**Hand-over after the customer visit: wooden walking ant robot kit**

The customer is a science-kit brand that sells to schools and parents and has its kits made under contract. It wants a wooden ant that a child builds and then watches crawl straight ahead under battery power. The legs must visibly do the work. It needs no steering and no speed control. This is a cheap product, and cost comes first in every choice.

- **Volume:** 20,000 kits a year. The contract maker can do a little bench work before packing.
- **Builder:** a child of eight, in a 90-minute double lesson, with classroom hand tools. No soldering, drilling or loose glue.
- **Power:** two AA cells that the school supplies (each 14.5 mm across and 50.5 mm long, 46 g the pair). The teaching sheet will state 3 V and 0.54 W while walking, so hold to those.
- **Circuit:** the child should see it being closed and opened, and must be able to stop the ant at once.
- **Pace:** at least 20 mm/s on a school desk or smooth floor, so that it crosses a 600 mm desk in half a minute.
- **Direction:** no more than 100 mm off line over one metre.
- **Size:** finished models stand in shelf bays. Keep within 190 mm long, 95 mm wide and 115 mm high, wires included, at any point of its stride.
- **Mass:** at most 110 g without cells.
- **Safety:** sold for ages eight and up, and must pass EN 71 and EN IEC 62115 for that age.
- **Surroundings:** dry rooms, dusty desks, children's hands.

The brand will accept fewer than six working legs if it still reads as an ant and clearly walks.

**Design reasoning**

**One motor, two feet and a rolling tail**

The power figure settles the drive first. The cheap motor for this work is the TT gear motor: 1:48, 90 rpm and 0.15 A at 3 V. One motor per side would draw 2 × 0.15 × 3 = 0.9 W before taking a step, against 0.54 W allowed. The second motor's 30.6 g would also take an 85 g ant past 110 g. So I use one motor with a shaft end on each side, which also keeps the two sides in step.

Six working legs would look best, but one shaft has only two ends. The other four legs would need coupling rods, joints and feet, all of which cost money and lesson time. I drive two front legs and let the tail roll on two wheels. The cranks stand half a turn apart, so one foot pulls while the other returns.

For the leg motion I consider a slot in the leg sliding on a fixed pin. It saves a link, but the slot would rub along some 28 mm of plywood every turn. A rocker only swings 14 degrees on its pivot, so I choose a crank and rocker: crank 7 mm, leg 51 from crank pin to top joint, rocker 59, and 65 between the fixed centres. The shortest and longest add to 72 and the other two to 110, so the crank turns right round. The angle at the top joint stays between 63 and 82 degrees, well away from locking.

Below the crank pin the leg bends 30 degrees and carries its foot 38.8 mm away. While a foot is the lower one it moves back 19 mm under the body, so a turn gives 38 mm. It also lifts the body above it by nearly 8 mm.

With cells the ant weighs 131 g, or 1.3 N, and the working foot bears up to 0.6 N. Lifting takes 0.6 N × 8 mm over a quarter turn, about 0.003 N m on average. With the pull and joint friction I estimate a peak of 0.008 N m. The motor gives 0.02 N m continuously and stalls at 0.04 N m. At that peak load it keeps about 80% of its speed: 72 rpm, or 46 mm/s before slip.

**Where the width goes**

The gearbox is 18.8 mm thick, so the frame is two plywood side plates clamped against it by two M2.5 × 28 screws. A two-cell holder is 32 mm wide and won't go between them. It lies lengthwise on a deck above. Turned across, its 58 mm would overhang the ant's 38 mm abdomen by about 10 mm on each side.

Only three points touch the floor: two wheels and one foot, which stands 30 mm to one side. The centre of mass is about 54 mm behind the motor shaft. With the wheels 36.5 mm from the centre, it lies about 6 mm inside the line from foot to opposite wheel at the end of a stroke. Wheels only 25 mm out would leave about 1 mm. So the width allowance goes into the track, and the tyres end up 84 mm apart over their outer faces.

Each foot pulls off-centre and tries to turn the ant. Both wheels are pressed onto one 2 mm steel axle, so they turn together and resist that.

**A rocker that must miss the switch**

I buy the holder with its knife switch, because a child can see the blade close the circuit. The shut blade sticks out sideways to 20.3 mm from the centre, and the left rocker sweeps past it with 3.5 mm between them. A plain 2.2 mm hole in 2.5 mm plywood lets a link lean by 0.2/2.5, or 4.6 degrees. At the blade, about 50 mm up, that is 4 mm and they touch.

So each rocker gets a moulded ABS bush, 14.7 mm long, glued to its inner face. It fills the rod from side plate to collar with 0.2 mm play at each end. Its own play allows 1.2 degrees and the rod's play in the plates another 0.5. That is 1.5 mm at the blade, and with the end play 1.8 mm remains.

**Wood, two mouldings and catalogue parts**

Eight pieces per kit are laser-cut from 2.5 mm plywood: side plates, deck, brace, legs and rockers. The laser needs no tooling and cuts outlines, windows and holes in one pass. Tabs are 0.1 mm tight along their length. Across the sheet thickness the slots have 0.2 mm play, because plywood varies.

The crank has to grip a two-flatted shaft and reach 12 mm along its axis, which flat plywood can't do. It is moulded in acetal, which runs dry against the leg. Crank and bush are the only moulds, each making 40,000 pieces a year. The feet are discs die-cut from self-adhesive rubber, standing 1.3 mm beyond the leg's tip so that rubber meets the floor first. Foam tape holds the cell holder.

The rest is bought: 30 mm push-on wheels, 2 mm shafts, polyethylene collars, stick-on eyes and binding posts. A post's screw tightens on its 6 mm barrel. The two links inside total 5 mm, so they stay free however hard a child turns it.

**What the child does, and what the maker does first**

Soldering is ruled out, so the maker wires holder to motor, with a resettable fuse in the red lead glued to the holder's rear wall, and packs them as a set. The maker also presses the crank pins in, glues the bushes and sets the left axle collar.

The child lays the motor on the left plate, adds the brace and lays both leads into its open notches. They go up through one notch and down through the other, which takes a pull off the solder tags. The right plate shuts the notches. Screws and nuts follow, then deck, pad, holder, axle and wheels, cranks, links and pivot rod.

The collars on crank pins and pivot rod are pushed flush with the steel, which leaves the right play without measuring. The right axle collar has no such stop, so it goes home against a slip of 0.6 mm card.

To service it, the cells lift out by hand and the links come off once their posts are unscrewed and their collars pulled. Changing the motor or holder alone means soldering.

**Against the brief**

- **Size: met.** 165 mm long of 190 with the leads' loop behind the tail, 84 wide of 95, and 95 high with the nose lifted, or 102 if the switch blade is up as well, of 115.
- **Mass: met** at 85 g of 110 without cells, by adding up the parts.
- **3 V: met** by two 1.5 V cells in series, whose 14.5 mm fits the holder's 14.7 mm cradles. **0.54 W: to be tested.** I estimate 0.18 A walking, which lands on the limit with no margin. If it draws more, a shorter crank has to cut the lift.
- **Pace: to be tested, on dusty desks too.** 46 mm/s before slip, against 20 asked, leaves room for more than half to be lost.
- **Straightness: to be tested.**
- **Reads as an ant: to be asked of the brand.** Two legs work, two hind legs are fixed and the wheels only roll.
- **Visible circuit and instant stop: met** by the knife switch, whose bare blade is the only link between the cells.
- **Build in 90 minutes: to be tested.** It takes a cross-head screwdriver and a small spanner. Soldering, drilling and loose glue are avoided. Pushing on a wheel may need about 90 N, so some children will have to lean on it against the bench. If a trial class can't, hubs with a looser bore have to be bought.
- **EN 71 and EN IEC 62115: missed, for want of a cover on the holder's rear contacts and fuse.** The rest is to be tested. At stall the crank pin pushes square to its arm with 0.04/0.007, under 6 N, and can push harder near its dead points. Where that can trap a finger, also one reaching for the switch beside the left rocker, the links need a guard. A short between the leads could draw several amps from fresh cells, so the red lead has its fuse at the holder. It carries 0.9 A, well above the motor's 0.5 A at stall, and trips at 1.8 A. While tripped it stays hot enough itself to burn a finger, and it sits bare on the holder's rear wall. It can't protect the rear contacts. The holder is open, so with the switch shut a paper clip across them could make the cells hot enough to burn a child. A plate behind the holder isn't enough, because a clip also reaches them from above, over the rib between the cells. A fixed lid there would trap the left cell, which ends only 0.8 mm from the wall. How to cover the fuse, and the contacts on both faces, and still lift the cells out has to be worked out before release, and the model has no such cover.
- **Cost: not costed.** One motor, flat wood and two small moulds are what keep it down. Parts and the maker's bench work have to be priced before release.

Some weak spots stay open. The shaft's flats let a child fit the cranks in step instead of opposed, and then the ant only bobs, so the building sheet must show them opposed. On a side slope of about 8 degrees it leans onto its raised foot, so it needs a level desk. The axle bears about 7 N on a wheel (240 MPa × 0.785 mm³ / 25.9 mm), so a hard press on the tail can bend it. It has to be thicker, with hubs, collars and plate holes to match. Links, hind legs and eye stalks may take only 6 to 12 N sideways, an estimate I want tested on cut pieces. Any that break in children's hands must be made wider.

design.py (build123d, millimetres) builds the pieces and their assembly, and ends with product, the parts list, where each made piece names the folder of its shop programs. Its other words: bodies: what moves as one, the first standing still; joins: how the copies of a body hold; joints: a tree, each at 0 in the pose drawn; holds_by: the pair that keeps a setting, or hand, or load; stops: copies that meet at the end of a range; loops: pins that close a linkage; couples: gears, screws, belts and cables; rolls: how it runs on the floor; rocks: how it rocks; cables: drawn only; order: each copy with the way it comes from, and how far; show: about six seconds of the product at work; along: threaded on before the wire is fixed; carries: the load of its use; yearly: how many are made in a year; spec: the ratings, loads, sizes and flows of such a product; drives: what moves each axis; tolerances: datums, sizes and fits that matter, by piece. Part 1 of 2:

FILE: design.py
"""Walking ant robot kit: one gear motor works two crank-and-rocker legs, and the tail rolls on two wheels."""

import math

from build123d import *


# Places in the side view are (x, z) from the motor's output shaft, x toward the tail. The robot's left side is -y.
LEFT, RIGHT = -1, 1
SIDES = (LEFT, RIGHT)

# Stock and fits
PLY = 2.5  # basswood model plywood
ROD_D = 2
ROD_CHAMFER = 0.2
RUNNING_PLAY = 0.2  # on the diameter of a pin that turns in plywood
SHEET_PLAY = 0.2  # in a slot, for the plywood's thickness
END_PLAY = 0.3
BUSH_END_PLAY = 0.2
PRESS = 0.1  # interference of collars and plywood tabs; the laser's kerf is set to hold the tabs within 0.05
SOCKET_PRESS = 0.03  # a crank goes on under a thumb: the flats drive it, and its screw keeps it on
LEAD_IN = 0.3
DRAFT = 1
CORNER_R = 0.4  # inside corners of the mouldings
RUNNING_HOLE = ROD_D + RUNNING_PLAY
COLLAR_BORE = ROD_D - PRESS
GRIP_BORE = ROD_D - PRESS / 2  # in crank and hub, which are harder

# Linkage
CRANK_R = 7
LEG_UPPER = 51
LEG_LOWER = 36.5
LEG_BEND = 30
FOOT_REACH = 38.8  # from the crank pin; the foot stands proud of the leg's tip
ROCKER_L = 59
PIVOT = Vector(64, -12)
AXLE = Vector(93, -28)
CRANK_ANGLE = {LEFT: 184, RIGHT: 4}  # opposed
CRANK_SPEED = 540  # degrees a second: 90 rpm on 3 V, unloaded
LINK_W = 12
KNOB_D = 14
FOOT_D, FOOT_T = 10, 2

# TT gear motor, 1:48: case, shaft and mounting faces
GEARBOX_L, GEARBOX_H, GEARBOX_T = 37, 22.5, 18.8
GEARBOX_NOSE = 11.2  # ahead of the shaft
GEARBOX_BACK = GEARBOX_L - GEARBOX_NOSE
GEARBOX_WALL = 1.2
NECK_END, NECK_T = 37, 17.4
HOOK_X, HOOK_L, HOOK_W = 33, 3.5, 5.5
MOUNT_HOLES = [(20.5, -8.75), (20.5, 8.75)]
MOUNT_D = 3
SHAFT_D, SHAFT_FLATS, SHAFT_L, SHAFT_FLAT_L = 5.4, 3.6, 36.8, 7.9
SHAFT_BOSS_D, SHAFT_HOLE_D = 7.2, 1.9
PEG_D, PEG_H = 4, 2
CAN_D, CAN_FLATS, CAN_WALL = 20.1, 15.1, 0.5
CAN_END, CAP_END, BEARING_END = 45.5, 50.5, 52
TAG_X, TAG_Z = 48, 6.8
DENT_X, DENT_L, DENT_W, DENT_PITCH = 38.5, 5, 1.2, 5.4  # pressed into the can's flats, to stop the magnets
CRIMP_L, CRIMP_W = 1.4, 2  # where the can's rim holds the cap
STRAP_W, STRAP_T = 9.6, 0.7
# Its gear train as (module, pinion's teeth, wheel's teeth), from the motor to the output
CROWN_STAGE, MIDDLE_STAGE, OUTPUT_STAGE = (0.4, 8, 24), (0.3, 9, 36), (0.5, 9, 36)
GEAR_SHIFT, BACKLASH = 0.45, 0.08
STEPPED_X = OUTPUT_STAGE[0] * sum(OUTPUT_STAGE[1:]) / 2
CROWN_X = STEPPED_X + MIDDLE_STAGE[0] * sum(MIDDLE_STAGE[1:]) / 2
GEAR_ROOM = GEARBOX_T / 2 - GEARBOX_WALL
GEAR_L = 2 * GEAR_ROOM - END_PLAY  # over the hubs
GEAR_PIN_D, GEAR_PIN_L = 1.5, 17.8
CASE_SCREWS, CASE_SCREW_D, CASE_SCREW_SINK = [(23.4, -5.4), (23.4, 5.4)], 1.6, 2
ARMATURE_X, ARMATURE_L, ARMATURE_D, POLE_W = 31.5, 8, 13.2, 2
SPINDLE_D, COMMUTATOR_D, BRUSH_W, BRUSH_T = 2, 4, 2, 0.2
FRONT_BEARING_D, REAR_BEARING_D = 6.2, 10

# Side plate
HEAD, HEAD_R = (-14, 0.5), 12.6
EYE, EYE_D = Vector(-28.3, 29.2), 18
STALK, STALK_RADII = (-29.5, 13.5), (11.6, 17.3)  # centre and radii of the eye stalk's bow
BELLY = [(-15, -12), (14, -13.3), (85, -7.8)]
DECK_SEAT = 14
TAIL_X, TAIL_H = 104, 9.6
HIP, KNEE, HIND_W = Vector(80.5, 5), Vector(98.5, -16.5), 11
HIND_FILLET = 4.5
LUG_R = 5
DECK_TABS, DECK_TAB_L = (9, 83), 10
BRACE, BRACE_TAB_L = Vector(83, -3), 8
BRACE_FRONT, BRACE_BACK = 61, 90
LEAD_NOTCHES, LEAD_NOTCH_W = (76, 66), 3  # the leads are laid in from the side, which takes a pull off the motor's tags
WINDOW = [(29, 40, 13), (40, 45.5, 10.5), (45.5, 52.5, 16.5)]  # from, to, height: round the hook, the strap and the tags
MOTOR_SCREW_D, MOTOR_SCREW_L = 2.5, 28  # length
PLATE_IN = GEARBOX_T / 2
PLATE_MID = PLATE_IN + PLY / 2
PLATE_OUT = PLATE_IN + PLY

# Deck: points (x, half width) where the arcs of its edge meet
DECK_NOSE = -19.8
WAIST = 15.8
THORAX = [(-18, 9.4), (-10.8, 16.3), (17.5, WAIST)]
ABDOMEN = [(54, WAIST), (100, 13.4), (110.5, 5.8)]
ABDOMEN_FLARE = 19
DECK_TIP_R = 0.6  # beside the eye stalks
DECK_TOP = DECK_SEAT + PLY

# Collars, binding posts and rods
COLLAR_D, COLLAR_L = 5, 4
POST_HEAD_D, POST_HEAD_T = 9.5, 1.2
POST_D, POST_L, POST_THREAD, POST_SCREW_L = 5, 6, 4, 4.5
# Crank pins and pivot rod end flush with their collars, so that the press has a stop
CRANK_PIN_L, PIVOT_ROD_L, AXLE_L = 12, 62, 80

# Rocker bush. It fills the pivot rod from side plate to collar, and holds the rocker upright, clear of the switch blade
BUSH_L = PIVOT_ROD_L / 2 - COLLAR_L - PLATE_OUT - 2 * BUSH_END_PLAY
BUSH_SEAT_D, BUSH_SPIGOT_L, GLUE_PLAY = 4.5, 3, 0.1
BUSH_D, BUSH_FLANGE_D, BUSH_FLANGE_T = 4.8, 10, 1.2
BUSH_BORE, BUSH_DRAFT = 2.15, 0.6  # the bore is narrowest where the mould parts

# Layers, from the middle outward
ROCKER_IN = PLATE_OUT + BUSH_END_PLAY + BUSH_L - BUSH_SPIGOT_L
ROCKER_MID = ROCKER_IN + PLY / 2
LEG_MID = ROCKER_MID + PLY + 0.5
LEG_OUT = LEG_MID + PLY / 2
POST_MID = (ROCKER_MID + LEG_MID) / 2

# Crank, along its axis from the socket's mouth
SOCKET_D, SOCKET_DEPTH = 7.6, 4
CRANK_IN = SHAFT_L / 2 - SOCKET_DEPTH
CRANK_H = LEG_MID - PLY / 2 - END_PLAY - CRANK_IN
ARM_W, ARM_T, ARM_TIP, ARM_TAIL = 6.4, 5, 10.5, 3.5
THRUST_D, THRUST_H = 4.4, 1.5  # boss on which the leg bears, clear of the arm; it stands beside the arm's pocket, so that the core draws freely
CRANK_WALL = 1.3
PIN_DEPTH = CRANK_PIN_L - COLLAR_L - PLY - 2 * END_PLAY  # with the collar flush on the pin's end, the leg has its play
PIN_BORE_LIMITS = [-0.03, 0.035]  # the press alone holds the pin, so its hole is gauged
CRANK_SCREW_D, CRANK_SCREW_L, CRANK_SCREW_HEAD = 2.2, 6.5, 4.2  # self-tapping, into the shaft's end
CRANK_SCREW_HOLE, SCREW_SEAT = 2.4, SOCKET_DEPTH + 1.5

# Wheel
WHEEL_D, WHEEL_W, WHEEL_MID = 30, 11, 36.5
RIM_D, RIM_WALL = 19.6, 1.1
BEAD_W, BEAD_H = 2, 0.4  # keeps the tyre on
TYRE_STRETCH = 0.5  # the tyre is moulded this much smaller than the rim
NAVE_D, OPENINGS_D, DISH = 4.8, 15.8, 2
NAVE_CAP, NAVE_GRIP, NAVE_GUIDE_D = 1.1, 3.5, 2.05  # the blind bore guides the axle, and grips only its end
SPOKES, SPOKE_W, SPOKE_FORK, SPOKE_SPREAD = 5, 1.3, 2.6, 18
LUGS = 20
NOTCH, GROOVE, SIPE = (2, 1.7, 2.4), (0.9, 0.5, 4.2), (0.8, 0.3, 1.4)  # in the tread: width, depth, length
SHAFT_Z = WHEEL_D / 2 - AXLE.Y  # above the floor

# Holder for two AA cells (IEC LR6, 14.5 x 50.5), with a knife switch
HOLDER_X, HOLDER_L, HOLDER_W, HOLDER_H = 72.5, 58, 32, 15
HOLDER_WALL, HOLDER_SIDE_H, HOLDER_SILL = 1.4, 12.8, 7
FINGER_NOTCH, END_SLIT, STOP_R = 16, 2.5, 0.7
DIVIDER_L, DIVIDER_T = 7, 0.4
HOLDER_HOLE_D, HOLDER_HOLE_PITCH = 3.7, 37
CELL_D, CELL_Y, CELL_Z = 14.5, 7.5, 8.3
EYELET_D, EYELET_HEAD_D, EYELET_HEAD_T, EYELET_SINK = 3, 5.6, 0.4, 0.6
BLADE_L, BLADE_W, BLADE_T = 26, 6, 0.4
BLADE_SHUT = math.degrees(math.asin((BLADE_W + EYELET_D) / 2 / (2 * CELL_Y)))  # it rests on the other eyelet's neck
SPRING_D, SPRING_L, SPRING_WIRE, SPRING_SEAT = 6.6, 9, 0.6, 0.7
PAD_L, PAD_W, PAD_T, PAD_R = 50, 18, 2, 2  # foam tape under the holder
HOLDER_Z = SHAFT_Z + DECK_TOP + PAD_T
HOLDER_INSIDE = HOLDER_L / 2 - HOLDER_WALL
LEAD_D = 1.3
FUSE_D, FUSE_T, FUSE_LEG = 7.4, 3, 0.6  # resettable, on the rear wall between the eyelets

# Googly eye
EYE_BACK_T, EYE_DOME_H, EYE_FILM, EYE_RIM, PUPIL_D = 0.6, 3.4, 0.3, 0.8, 10.5

BOTTOM = (Align.CENTER, Align.CENTER, Align.MIN)
TOP = (Align.CENTER, Align.CENTER, Align.MAX)


def polar(radius, angle):
    return Vector(radius * math.cos(math.radians(angle)), radius * math.sin(math.radians(angle)))


def heading(way):
    return math.degrees(math.atan2(way.Y, way.X))


def linkage(crank_angle):
    """Crank pin, top joint, and the angles of leg and rocker, at one angle of the crank."""
    pin = polar(CRANK_R, crank_angle)
    span = (PIVOT - pin).length
    leg_angle = heading(PIVOT - pin) + math.degrees(math.acos((LEG_UPPER**2 + span**2 - ROCKER_L**2) / (2 * LEG_UPPER * span)))
    top = pin + polar(LEG_UPPER, leg_angle)
    return pin, top, leg_angle, heading(top - PIVOT)


def foot_place(crank_angle):
    pin, _, leg_angle, _ = linkage(crank_angle)
    return pin + polar(FOOT_REACH, leg_angle + 180 + LEG_BEND)


def bar(start, end, width):
    """A round-ended bar between two centres."""
    return SlotCenterPoint((start + end) / 2, end, width, mode=Mode.PRIVATE)


def nearest(vertices, point):
    return vertices.sort_by_distance(Vector(point))[0]


# Plywood pieces


def make_side_plate():
    with BuildPart() as plate:
        with BuildSketch() as outline:
            with BuildLine():
                ThreePointArc(*BELLY)
                Polyline(BELLY[-1], (BELLY[-1][0], DECK_SEAT), (STALK[0] + STALK_RADII[0] + 1, DECK_SEAT), BELLY[0])
            make_face()
            with Locations(HEAD):
                Circle(HEAD_R)
            with BuildSketch(mode=Mode.PRIVATE) as stalk:
                Circle(STALK_RADII[1])
                Circle(STALK_RADII[0], mode=Mode.SUBTRACT)
                Polygon((0, -3), (20, -3), (20, 20), (2, 20), align=None, mode=Mode.INTERSECT)
            with Locations(STALK):
                add(stalk.sketch)
            with Locations(EYE):
                Circle(EYE_D / 2)
            with Locations(PIVOT):
                Circle(LUG_R)
            tail = Vector(TAIL_X - TAIL_H / 2, DECK_SEAT - TAIL_H / 2)
            add([bar(HIP, KNEE, HIND_W), bar(KNEE, AXLE, HIND_W), bar(Vector(HIP.X, tail.Y), tail, TAIL_H)])
            for corner in (HIP + (HIND_W, 0), BELLY[-1], KNEE - (HIND_W / 2, 0)):  # under the tail, at the groin and inside the knee
                fillet(nearest(outline.vertices(), corner), HIND_FILLET)
            with Locations([(x, DECK_SEAT) for x in DECK_TABS]):
                Rectangle(DECK_TAB_L, 2 * PLY)
            chamfer([nearest(outline.vertices(), (x + end * DECK_TAB_L / 2, DECK_TOP)) for x in DECK_TABS for end in SIDES], LEAD_IN)
            for start, end, height in WINDOW:
                with Locations(((start + end) / 2, 0)):
                    Rectangle(end - start, height, mode=Mode.SUBTRACT)
            with Locations(BRACE):
                Rectangle(BRACE_TAB_L - PRESS, PLY + SHEET_PLAY, mode=Mode.SUBTRACT)
            Circle(SHAFT_BOSS_D / 2 + 0.2, mode=Mode.SUBTRACT)
            with Locations((STEPPED_X, 0)):
                Circle(PEG_D / 2 + 0.25, mode=Mode.SUBTRACT)  # for the gearbox's peg
            with Locations(MOUNT_HOLES):
                Circle(MOUNT_D / 2, mode=Mode.SUBTRACT)
            with Locations(PIVOT, AXLE):
                Circle(RUNNING_HOLE / 2, mode=Mode.SUBTRACT)
        extrude(amount=PLY / 2, both=True)
    return plate.part


def make_deck():
    def other_side(point):
        return point[0], -point[1]

    with BuildPart() as deck:
        with BuildSketch() as outline:
            with BuildLine():
                nose = ThreePointArc(other_side(THORAX[0]), (DECK_NOSE, 0), THORAX[0])
                shoulder = TangentArc(THORAX[0], THORAX[1], tangent=nose % 1)
                thorax = TangentArc(THORAX[1], THORAX[2], tangent=shoulder % 1)
                waist = Line(THORAX[2], ABDOMEN[0])
                abdomen = TangentArc(ABDOMEN[0], ABDOMEN[1], tangent=polar(1, ABDOMEN_FLARE))
                taper = TangentArc(ABDOMEN[1], ABDOMEN[2], tangent=abdomen % 1)
                TangentArc(ABDOMEN[2], other_side(ABDOMEN[2]), tangent=taper % 1)
                mirror([shoulder, thorax, waist, abdomen, taper], about=Plane.XZ)
            make_face()
            with Locations([(x, side * PLATE_MID) for x in DECK_TABS for side in SIDES]):
                Rectangle(DECK_TAB_L - PRESS, PLY + SHEET_PLAY, mode=Mode.SUBTRACT)
            with Locations([(STALK[0] + STALK_RADII[1] + END_PLAY, side * PLATE_MID) for side in SIDES]):  # notches for the eye stalks
                Rectangle(10, PLY + END_PLAY, align=(Align.MAX, Align.CENTER), mode=Mode.SUBTRACT)
            fillet([nearest(outline.vertices(), (THORAX[0][0], side * THORAX[1][1])) for side in SIDES], DECK_TIP_R)
        extrude(amount=PLY / 2, both=True)
    return deck.part


def make_brace():
    """The notches for the leads open to the right, where the second side plate shuts them."""
    with BuildPart() as brace:
        with BuildSketch() as outline:
            Rectangle(BRACE_TAB_L, 2 * PLATE_OUT)
            chamfer(outline.vertices(), LEAD_IN)
            with Locations((BRACE_FRONT - BRACE.X, 0)):
                Rectangle(BRACE_BACK - BRACE_FRONT, 2 * PLATE_IN, align=(Align.MIN, Align.CENTER))
            add([bar(Vector(x - BRACE.X, 0), Vector(x - BRACE.X, PLATE_IN), LEAD_NOTCH_W) for x in LEAD_NOTCHES], mode=Mode.SUBTRACT)
        extrude(amount=PLY / 2, both=True)
    return brace.part


def make_leg():
    """The origin is the crank pin; the top joint lies on +x."""
    pin, top = Vector(0, 0), Vector(LEG_UPPER, 0)
    with BuildPart() as leg:
        with BuildSketch():
            add([bar(pin, top, LINK_W), bar(pin, polar(LEG_LOWER, 180 + LEG_BEND), LINK_W)])
            with Locations(top):
                Circle(KNOB_D / 2)
                Circle((POST_D + RUNNING_PLAY) / 2, mode=Mode.SUBTRACT)
            Circle(RUNNING_HOLE / 2, mode=Mode.SUBTRACT)
        extrude(amount=PLY / 2, both=True)
    return leg.part


def make_rocker():
    """The origin is the pivot rod; the top joint lies on +x."""
    top = Vector(ROCKER_L, 0)
    with BuildPart() as rocker:
        with BuildSketch():
            add(bar(Vector(0, 0), top, LINK_W))
            with Locations(top):
                Circle(KNOB_D / 2)
                Circle((POST_D + RUNNING_PLAY) / 2, mode=Mode.SUBTRACT)
            Circle(BUSH_SEAT_D / 2, mode=Mode.SUBTRACT)
        extrude(amount=PLY / 2, both=True)
    return rocker.part


# Mouldings


def make_crank():
    """The socket takes the TT motor's shaft, 5.4 with flats 3.6 apart."""
    face = CRANK_H - THRUST_H
    holes = [(CRANK_R, 0), (ARM_TIP, 0)]  # the outer one cores the arm's tip
    with BuildPart() as crank:
        with BuildSketch(Plane.XY.offset(face)):
            add(bar(Vector(-ARM_TAIL, 0), Vector(ARM_TIP, 0), ARM_W))
        extrude(amount=-ARM_T, taper=DRAFT)
        fillet(crank.edges().group_by(Axis.Z)[0], 0.5)
        Cone(SOCKET_D / 2, SOCKET_D / 2 + face * math.tan(math.radians(DRAFT)), face, align=BOTTOM)
        with Locations((CRANK_R, 0, face)):
            Cone(THRUST_D / 2, THRUST_D / 2 - THRUST_H * math.tan(math.radians(DRAFT)), THRUST_H, align=BOTTOM)
        with BuildSketch(Plane.XY.offset(face)):  # cored out to an even wall
            add(bar(Vector(-ARM_TAIL, 0), Vector(CRANK_R - ARM_W / 2 - GRIP_BORE / 2, 0), ARM_W - 2 * CRANK_WALL))
        extrude(amount=CRANK_WALL - ARM_T, taper=DRAFT, mode=Mode.SUBTRACT)
        fillet(crank.edges(Select.LAST).group_by(Axis.Z)[0], 2 * CORNER_R)
        with BuildSketch(Plane.XY.offset(CRANK_H)):
            with Locations(holes):
                Circle(GRIP_BORE / 2)
        extrude(amount=-PIN_DEPTH, mode=Mode.SUBTRACT)
        with BuildSketch():
            Circle((SHAFT_D - SOCKET_PRESS) / 2)
            Rectangle(SHAFT_D, SHAFT_FLATS - SOCKET_PRESS, mode=Mode.INTERSECT)
        extrude(amount=SOCKET_DEPTH, mode=Mode.SUBTRACT)
        ends = crank.faces().filter_by(Plane.XY).sort_by(Axis.Z)
        chamfer(ends[0].inner_wires()[0].edges() + ends[-1].inner_wires()[0].edges(), LEAD_IN)
        with BuildSketch(Plane.XY.offset(SCREW_SEAT)):  # well for the screw's head
            Circle(CRANK_SCREW_HEAD / 2 + 0.2)
        extrude(amount=face - SCREW_SEAT, taper=-DRAFT, mode=Mode.SUBTRACT)
        Hole(CRANK_SCREW_HOLE / 2)
    return crank.part


def make_rocker_bush():
    """The origin is on the flange's face, which is glued to the rocker and sets it square; the spigot points to +z."""
    bore, spigot, sleeve, flange = BUSH_BORE / 2, (BUSH_SEAT_D - GLUE_PLAY) / 2, BUSH_D / 2, BUSH_FLANGE_D / 2
    end, back, tip = BUSH_SPIGOT_L - BUSH_L, -BUSH_FLANGE_T, BUSH_SPIGOT_L
    slope = math.tan(math.radians(BUSH_DRAFT))
    mouths = [(bore + slope * abs(z - back), z) for z in (tip, end)]
    spigot_end = (spigot - slope * tip, tip)
    with BuildPart() as bush:
        with BuildSketch(Plane.XZ) as section:
            Polygon(mouths[0], (bore, back), mouths[1], (sleeve - slope * (back - end), end), (sleeve, back), (flange, back), (flange, 0), (spigot, 0), spigot_end, align=None)
            fillet(nearest(section.vertices(), (sleeve, back)), CORNER_R)
            chamfer([nearest(section.vertices(), corner) for corner in (*mouths, spigot_end)], LEAD_IN)
        revolve(axis=Axis.Z)
    return bush.part


# Die-cut pads


def make_foot():
    with BuildPart() as foot:
        Cylinder(FOOT_D / 2, FOOT_T, align=BOTTOM)
    return foot.part


def make_holder_pad():
    with BuildPart() as pad:
        with BuildSketch():
            RectangleRounded(PAD_L, PAD_W, PAD_R)
        extrude(amount=PAD_T)
    return pad.part


# Bought model parts for 2 mm shafts: collars, wheels and the shafts themselves


def make_collar():
    with BuildPart() as collar:
        Cylinder(COLLAR_D / 2, COLLAR_L)
        fillet(collar.edges().filter_by(GeomType.CIRCLE), 0.6)
        Hole(COLLAR_BORE / 2)
        chamfer(collar.edges().filter_by(GeomType.CIRCLE).group_by(SortBy.RADIUS)[1], LEAD_IN)
    return collar.part


def make_wheel_hub():
    """The outer face looks along +z. The axle's end stops on the floor of the bore."""
    half, rim, nave, bore = WHEEL_W / 2, RIM_D / 2, NAVE_D / 2, GRIP_BORE / 2
    inside, lean = rim - RIM_WALL, half * math.tan(math.radians(DRAFT))
    guide, floor = NAVE_GUIDE_D / 2, AXLE_L / 2 - WHEEL_MID
    crown, grip = floor + NAVE_CAP, floor - NAVE_GRIP
    tyre_seat = [(rim + BEAD_H - lean / 2, BEAD_W / 2 - BEAD_H), (rim, BEAD_W / 2), (rim - lean, half - LEAD_IN), (rim - LEAD_IN, half)]
    front = [(inside + 0.3, half), (inside, half - 0.8), (nave, half - DISH), (nave - 0.3, crown), (0, crown)]
    axle_seat = [(0, floor), (bore, floor), (bore, grip), (guide, grip - LEAD_IN), (guide, LEAD_IN - half), (guide + LEAD_IN, -half)]
    back = [(nave - lean, -half), (nave, 0), (inside, 0), (inside + lean, -half)]
    with BuildPart() as hub:
        with BuildSketch(Plane.XZ) as section:
            Polygon(*axle_seat, *back, *((r, -z) for r, z in reversed(tyre_seat)), (rim + BEAD_H, 0), *tyre_seat, *front, align=None)
            fillet([nearest(section.vertices(), (r, 0)) for r in (nave, inside)], CORNER_R)
        revolve(axis=Axis.Z)
        with BuildSketch() as openings:
            Circle(OPENINGS_D / 2)
            Circle(nave + CORNER_R + 0.1, mode=Mode.SUBTRACT)
            fork = Vector(SPOKE_FORK, 0)
            branches = [bar(fork, polar(rim, way * SPOKE_SPREAD), SPOKE_W) for way in SIDES]
            with PolarLocations(0, SPOKES):
                add(branches, mode=Mode.SUBTRACT)
            fillet(openings.vertices(), CORNER_R)
        extrude(amount=half, taper=-DRAFT, mode=Mode.SUBTRACT)
    return hub.part


def make_tyre():
    """Staggered shoulder lugs; each notch runs on as a shallow groove to a row of sipes on the crown."""
    half, tread, seat = WHEEL_W / 2, WHEEL_D / 2, (RIM_D - TYRE_STRETCH) / 2
    with BuildPart() as tyre:
        with BuildSketch(Plane.XZ) as section:
            Polygon((seat + BEAD_H, 0), (tread, 0), (tread, half - 0.5), (seat + 1.5, half), (seat, half - LEAD_IN), (seat, BEAD_W / 2 + 0.1),
                    (seat + BEAD_H, BEAD_W / 2 - BEAD_H + 0.05), align=None)
            fillet(nearest(section.vertices(), (tread, half)), 1)
            mirror(about=Plane.XZ)
        revolve(axis=Axis.Z)
        for side, stagger in ((1, 0), (-1, 180 / LUGS)):
            for width, depth, length in (NOTCH, GROOVE):
                with BuildSketch(Plane.XY.offset(side * half)):
                    with PolarLocations(tread, LUGS, start_angle=stagger):
                        Rectangle(2 * depth, width)
                extrude(amount=-side * length, mode=Mode.SUBTRACT)
        width, depth, length = SIPE
        with PolarLocations(tread, 2 * LUGS, start_angle=90 / LUGS):
            Box(2 * depth, width, length, mode=Mode.SUBTRACT)
    return tyre.part


def rod(length, diameter=ROD_D, align=Align.CENTER):
    with BuildPart() as piece:
        Cylinder(diameter / 2, length, align=(Align.CENTER, Align.CENTER, align))
        chamfer(piece.edges().filter_by(GeomType.CIRCLE), ROD_CHAMFER)
    return piece.part


def make_pivot_rod():
    return rod(PIVOT_ROD_L)


def make_axle():
    return rod(AXLE_L)


def make_crank_pin():
    return rod(CRANK_PIN_L, align=Align.MIN)


# Bought fasteners and eyes


def cross_head_screw(d, length, head_d, rim_h, head_h):
    """The origin is under the head; the shank points to -z."""
    with BuildPart() as screw:
        with BuildSketch(Plane.XZ):
            with BuildLine():
                Polyline((0, head_h), (0, -length), (0.38 * d, -length), (d / 2, 0.12 * d - length), (d / 2, 0), (head_d / 2, 0), (head_d / 2, rim_h))
                TangentArc((0, head_h), (head_d / 2, rim_h), tangent=(1, 0))
            make_face()
        revolve(axis=Axis.Z)
        for plane in (Plane.XZ, Plane.YZ):
            with BuildSketch(plane):
                Polygon((-0.3 * head_d, head_h), (-0.08 * head_d, 0.25 * head_h), (0.08 * head_d, 0.25 * head_h), (0.3 * head_d, head_h), align=None)
            extrude(amount=0.13 * d, both=True, mode=Mode.SUBTRACT)
    return screw.part


def make_motor_screw():
    return cross_head_screw(MOTOR_SCREW_D, MOTOR_SCREW_L, head_d=5, rim_h=1.1, head_h=2.1)


def make_motor_nut():
    with BuildPart() as nut:
        with BuildSketch():
            RegularPolygon(2.5, 6, major_radius=False)
        extrude(amount=2)
        with Locations((0, 0, 2)):  # crown with the nylon ring
            Cone(2.35, 2, 0.75, align=BOTTOM)
        Hole(MOTOR_SCREW_D / 2)
    return nut.part


def make_crank_screw():
    return cross_head_screw(CRANK_SCREW_D, CRANK_SCREW_L, CRANK_SCREW_HEAD, rim_h=1, head_h=1.8)


def make_binding_post():
    with BuildPart() as post:
        Cylinder(POST_HEAD_D / 2, POST_HEAD_T, align=BOTTOM)
        fillet(post.edges().sort_by(Axis.Z)[-1], POST_HEAD_T / 2)
        Cylinder(POST_D / 2, POST_L, align=TOP)
        chamfer(post.edges().sort_by(Axis.Z)[0], ROD_CHAMFER)
        Cylinder(POST_THREAD / 2, POST_L, align=TOP, mode=Mode.SUBTRACT)
    return post.part


def make_post_screw():
    return cross_head_screw(POST_THREAD, POST_SCREW_L, POST_HEAD_D, rim_h=0.5, head_h=2.1)


def make_eye_back():
    with BuildPart() as back:
        Cylinder(EYE_D / 2, EYE_BACK_T, align=BOTTOM)
    return back.part


def make_eye_dome():
    with BuildPart() as dome:
        with BuildSketch(Plane.XZ):
            Ellipse(EYE_D / 2 - EYE_RIM, EYE_DOME_H)
            Rectangle(EYE_D, 2 * EYE_FILM)  # the rim that is sealed to the back
            Ellipse(EYE_D / 2 - EYE_RIM - EYE_FILM, EYE_DOME_H - EYE_FILM, mode=Mode.SUBTRACT)
            Rectangle(EYE_D, EYE_D, align=Align.MIN, mode=Mode.INTERSECT)
        revolve(axis=Axis.Z)
    return dome.part


def make_eye_pupil():
    with BuildPart() as pupil:
        Cylinder(PUPIL_D / 2, EYE_FILM, align=BOTTOM)
    return pupil.part


# The bought gear motor: z is its output shaft, the motor lies on +x, and the peg and tags look along +z


def flatted(diameter, flats):
    """The section of the motor's can, and of what fits round it."""
    with BuildSketch(mode=Mode.PRIVATE) as section:
        Circle(diameter / 2)
        Rectangle(diameter, flats, mode=Mode.INTERSECT)
    return section.sketch


def involute_gear(module, teeth, shift, turn=0):
    """A spur gear's outline, with a tooth at the angle turn."""
    pressure = math.radians(20)
    pitch = module * teeth / 2
    base, root, tip = pitch * math.cos(pressure), pitch + module * (shift - 1.25), pitch + module * (shift + 0.85)
    thick = module * (math.pi / 2 + 2 * shift * math.tan(pressure)) - BACKLASH / 2

    def flank(radius, middle, way):
        roll = math.acos(min(base / radius, 1))
        half = thick / (2 * pitch) + math.tan(pressure) - pressure - math.tan(roll) + roll
        return polar(radius, middle + way * math.degrees(half))

    radii = (root, (root + tip) / 2, tip)
    with BuildSketch(mode=Mode.PRIVATE) as gear:
        with BuildLine():
            for middle in (turn + k * 360 / teeth for k in range(teeth)):
                ThreePointArc(*(flank(r, middle, -1) for r in radii))
                Line(flank(tip, middle, -1), flank(tip, middle, 1))
                ThreePointArc(*(flank(r, middle, 1) for r in radii))
                Line(flank(root, middle, 1), flank(root, middle + 360 / teeth, -1))
        make_face()
    return gear.sketch


def pinion(stage, turn):
    return involute_gear(stage[0], stage[1], GEAR_SHIFT, turn)


def gear_wheel(stage, turn=0):
    """A gap lies at the angle turn."""
    return involute_gear(stage[0], stage[2], -GEAR_SHIFT, turn + 180 / stage[2])


def gearbox_half(side):
    """The yellow case with its neck, hook and nose lug, parted at its middle."""
    middle = GEARBOX_L / 2 - GEARBOX_NOSE
    with BuildPart() as case:
        with BuildSketch() as outline:
            with Locations((middle, 0)):
                Rectangle(GEARBOX_L, GEARBOX_H)
            fillet(outline.vertices().group_by(Axis.X)[0], 5)
        extrude(amount=GEARBOX_T / 2, both=True)
        with BuildSketch(Plane.YZ.offset(GEARBOX_BACK)):
            add(flatted(GEARBOX_H - 0.1, NECK_T))
            add(flatted(CAN_D, CAN_FLATS), mode=Mode.SUBTRACT)
        extrude(amount=NECK_END - GEARBOX_BACK)
        with Locations((HOOK_X, 0, side * (NECK_T / 2 + 1))):
            Box(HOOK_L, HOOK_W, 2)
        with Locations((-GEARBOX_NOSE - 2, 0)):  # nose lug
            Box(6, 5, 2.6)
        with Locations((-GEARBOX_NOSE - 2.6, 0)):
            Cylinder(1.4, 3, mode=Mode.SUBTRACT)
        Cylinder(SHAFT_BOSS_D / 2, GEARBOX_T + 1.6)
        with Locations((STEPPED_X, 0, GEARBOX_T / 2)):
            Cylinder(PEG_D / 2, PEG_H, align=BOTTOM)
        with BuildSketch():  # the gears' room
            with Locations((middle, 0)):
                RectangleRounded(GEARBOX_L - 2 * GEARBOX_WALL, GEARBOX_H - 2 * GEARBOX_WALL, 3.8)
            with Locations(MOUNT_HOLES + CASE_SCREWS):
                Circle(2.1, mode=Mode.SUBTRACT)
            with Locations([(GEARBOX_BACK, y) for _, y in MOUNT_HOLES]):
                Rectangle(2 * (GEARBOX_BACK - MOUNT_HOLES[0][0]), 6, mode=Mode.SUBTRACT)
        extrude(amount=GEAR_ROOM, both=True, mode=Mode.SUBTRACT)
        with Locations((GEARBOX_BACK, 0)):
            Cylinder(FRONT_BEARING_D / 2, 2 * GEARBOX_WALL, rotation=(0, 90, 0), mode=Mode.SUBTRACT)
        Hole(SHAFT_D / 2 + 0.05)
        with Locations(MOUNT_HOLES):
            Hole(MOUNT_D / 2)
        with Locations((STEPPED_X, 0), (CROWN_X, 0)):
            Cylinder(GEAR_PIN_D / 2, GEAR_PIN_L, mode=Mode.SUBTRACT)
        with Locations([(x, y, GEARBOX_T / 2) for x, y in CASE_SCREWS]):
            CounterBoreHole(CASE_SCREW_D / 2, CASE_SCREW_D, CASE_SCREW_SINK, depth=GEARBOX_T - 3)
        split(bisect_by=Plane.XY, keep=Keep.TOP if side > 0 else Keep.BOTTOM)
    return case.part


def make_gearbox_left_half():
    return gearbox_half(1)


def make_gearbox_right_half():
    return gearbox_half(-1)


def make_gearbox_screw():
    return cross_head_screw(CASE_SCREW_D, length=12, head_d=3, rim_h=0.7, head_h=1.3)


def make_gear_pin():
    return rod(GEAR_PIN_L, GEAR_PIN_D)


def make_output_gear():
    """Moulded in one with the output shaft, whose flats lie along x."""
    with BuildPart() as gear:
        Cylinder(SHAFT_D / 2, SHAFT_L)
        chamfer(gear.edges().filter_by(GeomType.CIRCLE), LEAD_IN)
        with GridLocations(0, SHAFT_FLATS + 2, 1, 2):
            with Locations([(0, 0, end * SHAFT_L / 2) for end in SIDES]):
                Box(SHAFT_D, 2, 2 * SHAFT_FLAT_L, mode=Mode.SUBTRACT)
        Cylinder(SHAFT_BOSS_D / 2, GEAR_L)
        with BuildSketch(Plane.XY.offset(0.5)):
            add(gear_wheel(OUTPUT_STAGE, -CRANK_ANGLE[LEFT]))
        extrude(amount=4)
        with Locations((0, 0, SHAFT_L / 2), (0, 0, -SHAFT_L / 2)):
            Cylinder(SHAFT_HOLE_D / 2, 14, mode=Mode.SUBTRACT)
    return gear.part


def make_stepped_gear():
    with BuildPart() as gear:
        Cylinder(1.2, GEAR_L)
        with BuildSketch():
            add(pinion(OUTPUT_STAGE, 180))
        extrude(amount=5)
        with BuildSketch(Plane.XY.offset(-4)):
            add(gear_wheel(MIDDLE_STAGE))
        extrude(amount=-2.5)
        Hole(GEAR_PIN_D / 2 + 0.03)
    return gear.part


def make_crown_gear():
    module, driver, teeth = CROWN_STAGE
    pitch, face = module * teeth / 2, -module * (driver / 2 + 1.4)
    with BuildPart() as gear:
        Cylinder(1.05, GEAR_L)
        with Locations((0, 0, face)):
            Cylinder(pitch + 0.5, 1.2, align=TOP)
        with BuildSketch(Plane.XY.offset(face - 1.2)):
            add(pinion(MIDDLE_STAGE, 180))
        extrude(amount=-3.5)
        with BuildPart(mode=Mode.PRIVATE) as tooth:
            with BuildSketch(Plane.YZ.offset(pitch - 0.3)):
                with Locations((0, face)):
                    Trapezoid(1.9 * module, 2.1 * module, 71, align=(Align.CENTER, Align.MIN))
            extrude(amount=0.75)
        with PolarLocations(0, teeth, start_angle=180 / teeth):
            add(tooth.part)
        Hole(GEAR_PIN_D / 2 + 0.03)
    return gear.part


def make_motor_can():
    with BuildPart() as can:
        with BuildSketch(Plane.YZ.offset(GEARBOX_BACK)):
            add(flatted(CAN_D, CAN_FLATS))
        extrude(amount=CAN_END - GEARBOX_BACK)
        with BuildSketch(Plane.YZ.offset(GEARBOX_BACK)):
            Circle(FRONT_BEARING_D / 2)
        extrude(amount=-GEARBOX_WALL)
        with BuildSketch(Plane.YZ.offset(CAN_END)):
            add(flatted(CAN_D - 2 * CAN_WALL, CAN_FLATS - 2 * CAN_WALL))
        extrude(amount=GEARBOX_BACK + CAN_WALL - CAN_END, mode=Mode.SUBTRACT)
        Cylinder(SPINDLE_D / 2 + 0.02, 2 * CAN_END, rotation=(0, 90, 0), mode=Mode.SUBTRACT)
        for side in SIDES:
            with BuildSketch(Plane.XY.offset(side * CAN_FLATS / 2)):
                with Locations([(DENT_X, way * DENT_PITCH / 2) for way in SIDES]):
                    SlotOverall(DENT_L, DENT_W)
                with Locations((CAN_END, 0)):
                    Rectangle(2 * CRIMP_L, CRIMP_W)
            extrude(amount=-side * CAN_WALL / 2, mode=Mode.SUBTRACT)
    return can.part


def make_motor_magnet():
    with BuildPart() as magnet:
        with BuildSketch(Plane.YZ.offset(ARMATURE_X + ARMATURE_L / 2)):
            Circle(CAN_D / 2 - CAN_WALL)
            Circle(ARMATURE_D / 2 + 0.4, mode=Mode.SUBTRACT)
            Rectangle(CAN_D, ARMATURE_D - 1, align=(Align.MIN, Align.CENTER), mode=Mode.INTERSECT)
        extrude(amount=ARMATURE_L / 2 + 2, both=True)
    return magnet.part


def make_motor_rotor():
    """Spindle with pinion, three-pole core and commutator."""
    front = CROWN_X + 3.6
    with BuildPart() as rotor:
        with BuildSketch(Plane.YZ.offset(front)):
            Circle(SPINDLE_D / 2)
        extrude(amount=BEARING_END - front)
        with BuildSketch(Plane.YZ.offset(front)):
            add(involute_gear(*CROWN_STAGE[:2], 0.1, 270))
        extrude(amount=GEARBOX_BACK - GEARBOX_WALL - END_PLAY - front)
        with BuildSketch(Plane.YZ.offset(ARMATURE_X)):
            Circle(ARMATURE_D / 2)
            Circle(ARMATURE_D / 2 - 1, mode=Mode.SUBTRACT)
            with PolarLocations(ARMATURE_D / 2, 3, start_angle=60):
                Rectangle(4, 2, mode=Mode.SUBTRACT)
            with PolarLocations(0, 3):
                Rectangle(ARMATURE_D / 2 - 0.5, POLE_W, align=(Align.MIN, Align.CENTER))
        extrude(amount=ARMATURE_L)
        with BuildSketch(Plane.YZ.offset(CAP_END - 1 - END_PLAY)):
            Circle(COMMUTATOR_D / 2)
        extrude(amount=-6)
    return rotor.part


def make_motor_winding():
    with BuildPart() as winding:
        with BuildSketch(Plane.XZ.offset(-2.2)):
            with Locations((ARMATURE_X + ARMATURE_L / 2, 0)):
                RectangleRounded(ARMATURE_L + 4, 5.6, 2)
                Rectangle(ARMATURE_L, POLE_W, mode=Mode.SUBTRACT)
        extrude(amount=-2.6)
    return winding.part


def make_motor_brush():
    """A leaf that bears on the commutator, and its solder tag outside the cap."""
    leaf, skin = COMMUTATOR_D / 2, CAN_FLATS / 2
    with BuildPart() as brush:
        with BuildSketch(Plane.YZ.offset(TAG_X)):
            with Locations((leaf, -1.5)):
                Rectangle(BRUSH_T, skin + 1.8, align=Align.MIN)
            with Locations((leaf, skin)):
                Rectangle(TAG_Z + 1 - leaf, 0.3, align=Align.MIN)
        extrude(amount=BRUSH_W / 2, both=True)
        with Locations((TAG_X, TAG_Z)):
            Hole(0.5)
    return brush.part


def make_motor_cap():
    with BuildPart() as cap:
        with BuildSketch(Plane.YZ.offset(CAN_END)):
            add(flatted(CAN_D, CAN_FLATS))
        extrude(amount=CAP_END - CAN_END)
        fillet(cap.edges().group_by(Axis.X)[-1], 1)
        with BuildSketch(Plane.YZ.offset(CAP_END)):
            Circle(REAR_BEARING_D / 2)
        extrude(amount=BEARING_END - CAP_END)
        with BuildSketch(Plane.YZ.offset(CAN_END)):
            add(flatted(CAN_D - 3, CAN_FLATS - 3))
        extrude(amount=CAP_END - 1 - CAN_END, mode=Mode.SUBTRACT)
        with Locations([(TAG_X, side * (COMMUTATOR_D + BRUSH_T) / 2) for side in SIDES]):  # slits for the brushes
            Box(BRUSH_W, BRUSH_T, CAN_FLATS, align=BOTTOM, mode=Mode.SUBTRACT)
        Cylinder(SPINDLE_D / 2 + 0.02, 3 * CAP_END, rotation=(0, 90, 0), mode=Mode.SUBTRACT)
    return cap.part


def make_motor_strap():
    start = HOOK_X - HOOK_L
    with BuildPart() as strap:
        with BuildSketch(Plane.XZ) as loop:
            with Locations((start, 0)):
                Rectangle(BEARING_END + STRAP_T - start, NECK_T + 2 * STRAP_T, align=(Align.MIN, Align.CENTER))
            fillet(loop.vertices().group_by(Axis.X)[-1], 3 + STRAP_T)
            with Locations((BEARING_END, 0)):
                RectangleRounded(BEARING_END, NECK_T, 3, align=(Align.MAX, Align.CENTER), mode=Mode.SUBTRACT)
        extrude(amount=STRAP_W / 2, both=True)
        with Locations([(start, 0, side * (NECK_T + STRAP_T) / 2) for side in SIDES]):  # eyes that catch the hooks
            Box(NECK_END - start, STRAP_W + 2, STRAP_T, align=(Align.MIN, Align.CENTER, Align.CENTER))
        with Locations((HOOK_X, 0)):
            Box(HOOK_L, HOOK_W, GEARBOX_T + 1, mode=Mode.SUBTRACT)
        with Locations((BEARING_END, 0)):
            Cylinder(2, 3, rotation=(0, 90, 0), mode=Mode.SUBTRACT)
    return strap.part


# The bought cell holder


def make_holder_tray():
    """The origin is the middle of its underside."""
    cells = [(side * CELL_Y, CELL_Z) for side in SIDES]
    cradle = CELL_D / 2 + 0.1
    with BuildPart() as tray:
        with BuildSketch(Plane.YZ):  # two cradles, whose sides curve in over the cells
            Rectangle(HOLDER_W, CELL_Z, align=(Align.CENTER, Align.MIN))
            with Locations((0, CELL_Z)):
                SlotOverall(HOLDER_W, HOLDER_W - 2 * CELL_Y)
            Rectangle(HOLDER_W, HOLDER_SIDE_H, align=(Align.CENTER, Align.MIN), mode=Mode.INTERSECT)
            with Locations(cells):
                Circle(cradle, mode=Mode.SUBTRACT)
            with Locations((0, HOLDER_SILL - 1.5)):
                Rectangle(2 * CELL_Y, HOLDER_H, align=(Align.CENTER, Align.MIN), mode=Mode.SUBTRACT)
        extrude(amount=HOLDER_INSIDE, both=True)
        with BuildSketch(Plane.XZ) as notches:  # for fingers, and a slit at each end
            with Locations((0, HOLDER_SILL)):
                Rectangle(FINGER_NOTCH, HOLDER_H, align=(Align.CENTER, Align.MIN))
            with Locations([(end * (HOLDER_INSIDE - END_SLIT / 2), HOLDER_SILL) for end in SIDES]):
                Rectangle(END_SLIT, HOLDER_H, align=(Align.CENTER, Align.MIN))
            with Locations((0, HOLDER_SIDE_H)):
                Rectangle(2 * HOLDER_INSIDE, HOLDER_H, align=(Align.CENTER, Align.MIN))
            fillet(notches.vertices().filter_by_position(Axis.Y, HOLDER_SIDE_H - 0.1, HOLDER_SIDE_H + 0.1), 1.2)
        extrude(amount=HOLDER_W, both=True, mode=Mode.SUBTRACT)
        for end in SIDES:
            with BuildSketch(Plane.YZ.offset(end * HOLDER_INSIDE)) as wall:
                Rectangle(HOLDER_W, HOLDER_H, align=(Align.CENTER, Align.MIN))
                fillet(wall.vertices().group_by(Axis.Y)[-1], 3)
                with Locations(cells):
                    Circle(EYELET_D / 2, mode=Mode.SUBTRACT)
                if end < 0:
                    with Locations((0, CELL_Z)):
                        Rectangle(1.4, 5.4, mode=Mode.SUBTRACT)
            extrude(amount=end * HOLDER_WALL)
            with BuildSketch(Plane.YZ.offset(end * HOLDER_L / 2)):
                with Locations(cells):
                    Circle(4)
            extrude(amount=-end * EYELET_SINK, mode=Mode.SUBTRACT)
        with BuildSketch(Plane.XZ):  # rib between the rear contacts
            Polygon((HOLDER_INSIDE - DIVIDER_L, 0), (HOLDER_INSIDE, 0), (HOLDER_INSIDE, HOLDER_H), (HOLDER_INSIDE - DIVIDER_L, HOLDER_SILL), align=None)
        extrude(amount=DIVIDER_T / 2, both=True)
        with BuildSketch(Plane.YZ.offset(-HOLDER_INSIDE)):  # stop for the raised blade
            with Locations((CELL_Y + BLADE_W / 2 + STOP_R, HOLDER_H - 1.5)):
                Circle(STOP_R)
        extrude(amount=2 * BLADE_T)
        with GridLocations(HOLDER_HOLE_PITCH, 0, 2, 1):
            Hole(HOLDER_HOLE_D / 2)
    return tray.part


def make_holder_eyelet():
    """The origin is on the end wall's inner face. The head stands a blade's thickness off it; the tail is split into a star."""
    tail = EYELET_SINK - HOLDER_WALL
    with BuildPart() as eyelet:
        with Locations((0, 0, BLADE_T)):
            Cylinder(EYELET_HEAD_D / 2, EYELET_HEAD_T, align=BOTTOM)
            Cylinder(EYELET_D / 2, BLADE_T - tail, align=TOP)
        with BuildSketch(Plane.XY.offset(tail)):
            Circle(EYELET_D / 2)
            with PolarLocations(2.1, 6):
                RectangleRounded(2.4, 1.4, 0.4)
        extrude(amount=-EYELET_SINK)
        Hole(0.9)
    return eyelet.part


def make_holder_spring():
    """At its free length; the longest cell presses it to 3.5 mm."""
    coil = Helix(pitch=SPRING_L / 4, height=SPRING_L, radius=SPRING_D / 2, cone_angle=-5)
    with BuildPart() as spring:
        with BuildSketch(Plane(coil @ 0, z_dir=coil % 0)):
            Circle(SPRING_WIRE / 2)
        sweep(path=coil, is_frenet=True)
        Cylinder(SPRING_D / 2 + SPRING_SEAT / 2, SPRING_SEAT)  # its closed end grips the eyelet's head
        Cylinder(EYELET_HEAD_D / 2 - 0.02, SPRING_SEAT, mode=Mode.SUBTRACT)
    return spring.part


def make_fuse():
    """The origin is on its glued back. One leg lies on the left eyelet's tail; the other is cut short under the red lead's end."""
    with BuildPart() as fuse:
        Cylinder(FUSE_D / 2, FUSE_T, align=BOTTOM)
        with Locations((0, -CELL_Y / 2, 0)):
            Box(FUSE_LEG, CELL_Y, FUSE_LEG, align=BOTTOM)
    return fuse.part


def make_switch_blade():
    with BuildPart() as blade:
        with BuildSketch():
            add(bar(Vector(0, 0), Vector(BLADE_L, 0), BLADE_W))
            Circle(EYELET_D / 2 + 0.05, mode=Mode.SUBTRACT)
        extrude(amount=BLADE_T)
        for level, width, mode in ((BLADE_T, 2.4, Mode.ADD), (0, 1.9, Mode.SUBTRACT)):  # stiffening rib
            with BuildSketch(Plane.XY.offset(level)):
                add(bar(Vector(6, 0), Vector(BLADE_L - 5, 0), width))
            extrude(amount=BLADE_T, taper=45, mode=mode)
    return blade.part


# Places


def spot(point, y=0):
    """A point of the side view, in the product's frame."""
    x, z = tuple(point)[:2]
    return [x, y, SHAFT_Z + z]


def across(point, y=0, angle=0, facing=LEFT):
    """Stands a piece at a point of the side view, its z toward one side and its x at an angle."""
    along = polar(1, angle)
    return Location(Plane(spot(point, y), x_dir=(along.X, 0, along.Y), z_dir=(0, facing, 0)))


def on_end_wall(end, side, angle=0):
    """At a cell's contact on the holder's front (-1) or rear (1) wall, with z inward."""
    along = polar(1, angle)
    return Location(Plane((HOLDER_X + end * HOLDER_INSIDE, side * CELL_Y, HOLDER_Z + CELL_Z), x_dir=(0, -along.X, along.Y), z_dir=(-end, 0, 0)))

SHAFT = Vector(0, 0)
PIN, TOP_JOINT, LEG_ANGLE, ROCKER_ANGLE = (dict(zip(SIDES, values)) for values in zip(*(linkage(CRANK_ANGLE[side]) for side in SIDES)))
FOOT = {side: foot_place(CRANK_ANGLE[side]) for side in SIDES}
PUPIL = EYE - (0, (EYE_D - PUPIL_D) / 2 - EYE_RIM - EYE_FILM - 0.05)
COLLAR_OFF = PLY / 2 + END_PLAY + COLLAR_L / 2  # from the middle of the plywood that a collar retains

if __name__ == "__main__":
    side_plate, leg, rocker, rocker_bush, crank, collar = make_side_plate(), make_leg(), make_rocker(), make_rocker_bush(), make_crank(), make_collar()
    wheel_hub, tyre, foot, crank_pin, crank_screw = make_wheel_hub(), make_tyre(), make_foot(), make_crank_pin(), make_crank_screw()
    motor_screw, motor_nut, binding_post, post_screw = make_motor_screw(), make_motor_nut(), make_binding_post(), make_post_screw()
    eye_back, eye_dome, eye_pupil = make_eye_back(), make_eye_dome(), make_eye_pupil()
    gearbox_screw, gear_pin, magnet, winding, brush = make_gearbox_screw(), make_gear_pin(), make_motor_magnet(), make_motor_winding(), make_motor_brush()
    eyelet, spring = make_holder_eyelet(), make_holder_spring()
    motor = across(SHAFT)
    assembly = Compound(children=[
        *[across(SHAFT, s * PLATE_MID) * side_plate for s in SIDES],  # Side plate
        Pos(spot((0, DECK_SEAT + PLY / 2))) * make_deck(),  # Deck-1
        Pos(spot(BRACE)) * make_brace(),  # Brace-1
        *[across(PIN[s], s * LEG_MID, LEG_ANGLE[s]) * leg for s in SIDES],  # Leg
        *[across(PIVOT, s * ROCKER_MID, ROCKER_ANGLE[s]) * rocker for s in SIDES],  # Rocker
        *[across(PIVOT, s * ROCKER_IN, facing=s) * rocker_bush for s in SIDES],  # Rocker bush
        *[across(FOOT[s], s * LEG_OUT, facing=s) * foot for s in SIDES],  # Foot
        *[across(TOP_JOINT[s], s * (POST_MID + POST_L / 2), facing=s) * binding_post for s in SIDES],  # Binding post
        *[across(TOP_JOINT[s], s * (POST_MID - POST_L / 2), 20, -s) * post_screw for s in SIDES],  # Post screw
        *[across(SHAFT, s * CRANK_IN, CRANK_ANGLE[s], s) * crank for s in SIDES],  # Crank
        *[across(PIN[s], s * (CRANK_IN + CRANK_H - PIN_DEPTH), facing=s) * crank_pin for s in SIDES],  # Crank pin
        *[across(SHAFT, s * (CRANK_IN + SCREW_SEAT), facing=s) * crank_screw for s in SIDES],  # Crank screw
        across(PIVOT) * make_pivot_rod(),  # Pivot rod-1
        across(AXLE) * make_axle(),  # Axle-1
        *[across(PIN[s], s * (LEG_MID + COLLAR_OFF)) * collar for s in SIDES],  # Collar
        *[across(AXLE, s * (PLATE_MID + COLLAR_OFF)) * collar for s in SIDES],  # Collar
        *[across(PIVOT, s * (PIVOT_ROD_L - COLLAR_L) / 2) * collar for s in SIDES],  # Collar
        *[across(AXLE, s * WHEEL_MID, facing=s) * wheel_hub for s in SIDES],  # Wheel hub
        *[across(AXLE, s * WHEEL_MID, facing=s) * tyre for s in SIDES],  # Tyre
        *[across(EYE, s * PLATE_OUT, facing=s) * eye_back for s in SIDES],  # Eye back
        *[across(EYE, s * (PLATE_OUT + EYE_BACK_T), facing=s) * eye_dome for s in SIDES],  # Eye dome
        *[across(PUPIL, s * (PLATE_OUT + EYE_BACK_T), facing=s) * eye_pupil for s in SIDES],  # Eye pupil
        *[across(hole, -PLATE_OUT, 30) * motor_screw for hole in MOUNT_HOLES],  # Motor screw
        *[across(hole, PLATE_OUT, facing=RIGHT) * motor_nut for hole in MOUNT_HOLES],  # Motor nut
        motor * make_motor_can(),  # Motor can-1
        *[motor * Rot(turn, 0, 0) * magnet for turn in (0, 180)],  # Motor magnet
        motor * make_motor_rotor(),  # Motor rotor-1
        *[motor * Rot(turn, 0, 0) * winding for turn in (0, 120, 240)],  # Motor winding
        motor * make_motor_cap(),  # Motor cap-1
        *[motor * Pos(x, 0) * Rot(0, 0, turn) * brush for x, turn in ((0, 0), (2 * TAG_X, 180))],  # Motor brush
        motor * make_motor_strap(),  # Motor strap-1
        motor * make_gearbox_left_half(),  # Gearbox left half-1
        motor * make_gearbox_right_half(),  # Gearbox right half-1
        *[across(hole, CASE_SCREW_SINK - PLATE_IN) * gearbox_screw for hole in CASE_SCREWS],  # Gearbox screw
        *[across((x, 0)) * gear_pin for x in (STEPPED_X, CROWN_X)],  # Gear pin
        across((CROWN_X, 0)) * make_crown_gear(),  # Crown gear-1
        across((STEPPED_X, 0)) * make_stepped_gear(),  # Stepped gear-1
        across(SHAFT, angle=CRANK_ANGLE[LEFT]) * make_output_gear(),  # Output gear-1
        Pos(HOLDER_X, 0, HOLDER_Z - PAD_T) * make_holder_pad(),  # Holder pad-1
        Pos(HOLDER_X, 0, HOLDER_Z) * make_holder_tray(),  # Holder tray-1
        *[on_end_wall(end, s) * eyelet for end in SIDES for s in SIDES],  # Holder eyelet
        *[on_end_wall(s, s, 270) * Pos(0, 0, BLADE_T + SPRING_SEAT / 2) * spring for s in SIDES],  # Holder spring
        on_end_wall(-1, RIGHT, BLADE_SHUT) * make_switch_blade(),  # Switch blade-1
        Pos(HOLDER_X + HOLDER_L / 2, 0, HOLDER_Z + CELL_Z) * Rot(0, 90, 0) * make_fuse(),  # Fuse-1
    ])


def copies(name, *numbers):
    return [f"{name}-{n}" for n in numbers]


def of_unit(unit, material, finish, grams, **more):
    return {"bought": unit, "material": material, "finish": finish, "grams": grams, **more}


GEAR_MOTOR = "TT gear motor, 130 motor with 1:48 gearbox, 3-6 V, 90 rpm and 0.15 A at 3 V, shaft on both sides"
HOLDER = "battery holder 2 x AA with knife switch and leads, 3 V 1 A"
GOOGLY_EYE = "self-adhesive googly eye 18"
TOY_WHEEL = "push-on toy wheel 30 x 11 with tyre, blind bore for a 2 mm model shaft"
FORWARD = [0, -1, 0]  # the sense in which cranks and wheels turn as it walks ahead
NAME = {LEFT: "left", RIGHT: "right"}
NUMBER = {LEFT: 1, RIGHT: 2}
SWING = [linkage(angle)[3] for angle in range(360)]

MOTOR_COPIES = ["Motor can-1", *copies("Motor magnet", 1, 2), "Motor rotor-1", *copies("Motor winding", 1, 2, 3), "Motor cap-1", *copies("Motor brush", 1, 2), "Motor strap-1",
                "Gearbox left half-1", "Gearbox right half-1", *copies("Gearbox screw", 1, 2), *copies("Gear pin", 1, 2), "Crown gear-1", "Stepped gear-1", "Output gear-1"]
HOLDER_COPIES = ["Holder tray-1", *copies("Holder eyelet", 1, 2, 3, 4), *copies("Holder spring", 1, 2), "Switch blade-1"]


def put(names, side, travel=20):
    """A step of assembly that comes from one side."""
    return {"put": names, "from": [0, side, 0], "travel": travel}


def wheel_step(side):
    """The wheel is pushed on until the axle's end meets the floor of its bore."""
    return put([f"Wheel hub-{NUMBER[side]}", f"Tyre-{NUMBER[side]}"], side)


def side_steps(side):
    """Crank, links and eye of one side. The kit comes with the pin pressed home in the crank, and the bush glued in the rocker."""
    n, name = NUMBER[side], NAME[side]
    return [
        {"group": f"{name} crank", "steps": [{"put": [f"Crank-{n}"]}, put([f"Crank pin-{n}"], side)]},
        put([f"@{name} crank"], side),
        put([f"Crank screw-{n}"], side),
        {"group": f"{name} links", "steps": [{"put": [f"Rocker-{n}"]}, put([f"Rocker bush-{n}"], -side), put([f"Leg-{n}"], side), put([f"Binding post-{n}"], side),
                                             put([f"Post screw-{n}"], -side), put([f"Foot-{n}"], side)]},
        put([f"@{name} links"], side),
        put([f"Collar-{n}"], side),  # with a flat, which stops on the pin's end
        put([f"Eye back-{n}", f"Eye dome-{n}", f"Eye pupil-{n}"], side),
    ]


def lead(colour, points):
    """A lead along points (x, y, z from the motor's shaft), each passed in the direction from the one before to the one after."""
    places = [Vector(spot((x, z), y)) for x, y, z in points]
    ways = [(places[min(k + 1, len(places) - 1)] - places[max(k - 1, 0)]).normalized() for k in range(len(places))]
    return {"d": LEAD_D, "finish": f"{colour} plastic", "through": [["chassis", list(place), list(way)] for place, way in zip(places, ways)]}


def weave(y):
    """A lead's way up through the brace's rear notch, and down through its front one."""
    rear, front = LEAD_NOTCHES
    middle, radius = Vector((rear + front) / 2, BRACE.Y), (rear - front) / 2
    return [(point.X, y, point.Y) for point in (middle + polar(radius, angle) for angle in range(0, 181, 45))]


def walk(turns, step=30):
    moves, travel = [], 0
    for turn in range(step, 360 * turns + 1, step):
        side = min(SIDES, key=lambda s: foot_place(CRANK_ANGLE[s] + turn - step / 2).Y)
        before, after = (foot_place(CRANK_ANGLE[side] + angle) - AXLE for angle in (turn - step, turn))
        travel += before.length - after.length
        nod = math.degrees(math.asin(-after.Y / after.length) - math.asin((WHEEL_D - FOOT_D) / 2 / after.length))
        moves.append({"move": {"crank": turn, "roll": round(travel, 1), "rock": round(max(nod, 0), 2)}, "seconds": step / CRANK_SPEED, "steady": True})
    return moves


TERMINAL_X, TERMINAL_Z = HOLDER_X + HOLDER_L / 2, DECK_TOP + PAD_T + CELL_Z
TAG_Y = -CAN_FLATS / 2 - 0.6
LEAD_Y = 0.7  # side by side in the brace's notches

product = {
    "name": "Wooden walking ant robot kit (toy)",
    "yearly": 20000,
    "pieces": {
        "Side plate": {"folder": "side_plate", "material": "plywood", "finish": "plywood"},
        "Deck": {"folder": "deck", "material": "plywood", "finish": "plywood"},
        "Brace": {"folder": "brace", "material": "plywood", "finish": "plywood"},
        "Leg": {"folder": "leg", "material": "plywood", "finish": "plywood"},
        "Rocker": {"folder": "rocker", "material": "plywood", "finish": "plywood"},
        "Crank": {"folder": "crank", "material": "acetal (POM)", "finish": "white plastic"},
        "Rocker bush": {"folder": "rocker_bush", "material": "ABS", "finish": "white plastic"},
        "Foot": {"folder": "foot", "material": "rubber", "finish": "black rubber"},
        "Holder pad": {"folder": "holder_pad", "material": "foam", "finish": "black foam"},
        "Collar": of_unit(f"push-on collar {COLLAR_D} x {COLLAR_L} for a {ROD_D} mm model shaft, polyethylene", "LDPE", "#f07c14 plastic", 0.06),
        "Wheel hub": of_unit(TOY_WHEEL, "PP", "white plastic", 1.2),
        "Tyre": of_unit(TOY_WHEEL, "TPE", "black rubber", 4.1),
        "Pivot rod": of_unit(f"model shaft {ROD_D} x {PIVOT_ROD_L}, drawn steel, nickel-plated", "steel", "nickel", 1.5),
        "Axle": of_unit(f"model shaft {ROD_D} x {AXLE_L}, drawn steel, nickel-plated", "steel", "nickel", 2.0),
        "Crank pin": {"bought": f"ISO2338 {ROD_D}x{CRANK_PIN_L}"},
        "Crank screw": {"bought": f"TAPPING {CRANK_SCREW_D}x{CRANK_SCREW_L}"},
        "Motor screw": {"bought": f"ISO7045 M{MOTOR_SCREW_D}x{MOTOR_SCREW_L}"},
        "Motor nut": {"bought": f"ISO10511 M{MOTOR_SCREW_D}"},
        "Binding post": of_unit("binding post barrel 5 x 6, M4, brass-plated steel", "steel", "brass", 1.0,
                                threads=[{"male": False, "d": POST_THREAD, "pitch": 0.7, "from": [0, 0, -POST_L], "to": [0, 0, 0]}]),
        "Post screw": of_unit("binding screw M4 x 4.5, cross recess, brass-plated steel", "steel", "brass", 1.1,
                              threads=[{"male": True, "d": POST_THREAD, "pitch": 0.7, "from": [0, 0, 0], "to": [0, 0, -POST_SCREW_L]}]),
        "Eye back": of_unit(GOOGLY_EYE, "PVC", "white plastic", 0.2),
        "Eye dome": of_unit(GOOGLY_EYE, "PET", "clear", 0.1),
        "Eye pupil": of_unit(GOOGLY_EYE, "PVC", "black plastic", 0.04),
        "Gearbox left half": of_unit(GEAR_MOTOR, "ABS", "yellow plastic", 4.2),
        "Gearbox right half": of_unit(GEAR_MOTOR, "ABS", "yellow plastic", 4.2),
        "Gearbox screw": of_unit(GEAR_MOTOR, "steel", "zinc steel", 0.25),
        "Gear pin": of_unit(GEAR_MOTOR, "steel", "steel", 0.25),
        "Output gear": of_unit(GEAR_MOTOR, "acetal (POM)", "white plastic", 2.3),
        "Stepped gear": of_unit(GEAR_MOTOR, "PA6", "white plastic", 0.4),
        "Crown gear": of_unit(GEAR_MOTOR, "acetal (POM)", "white plastic", 0.2),
        "Motor can": of_unit(GEAR_MOTOR, "steel", "zinc steel", 5.8),
        "Motor magnet": of_unit(GEAR_MOTOR, "ferrite", "dark grey plastic", 1.9),
        "Motor rotor": of_unit(GEAR_MOTOR, "steel", "steel", 4.6),
        "Motor winding": of_unit(GEAR_MOTOR, "copper", "copper", 0.9),
        "Motor cap": of_unit(GEAR_MOTOR, "PA6", "black plastic", 0.9),
        "Motor brush": of_unit(GEAR_MOTOR, "phosphor bronze", "copper", 0.05, flexible=True),
        "Motor strap": of_unit(GEAR_MOTOR, "PVC", "clear", 0.4, flexible=True),
        "Holder tray": of_unit(HOLDER, "ABS", "black plastic", 6.5),
        "Holder eyelet": of_unit(HOLDER, "brass", "brass", 0.2),
        "Holder spring": of_unit(HOLDER, "spring steel", "nickel", 0.25, flexible=True),
        "Switch blade": of_unit(HOLDER, "steel", "nickel", 0.6),
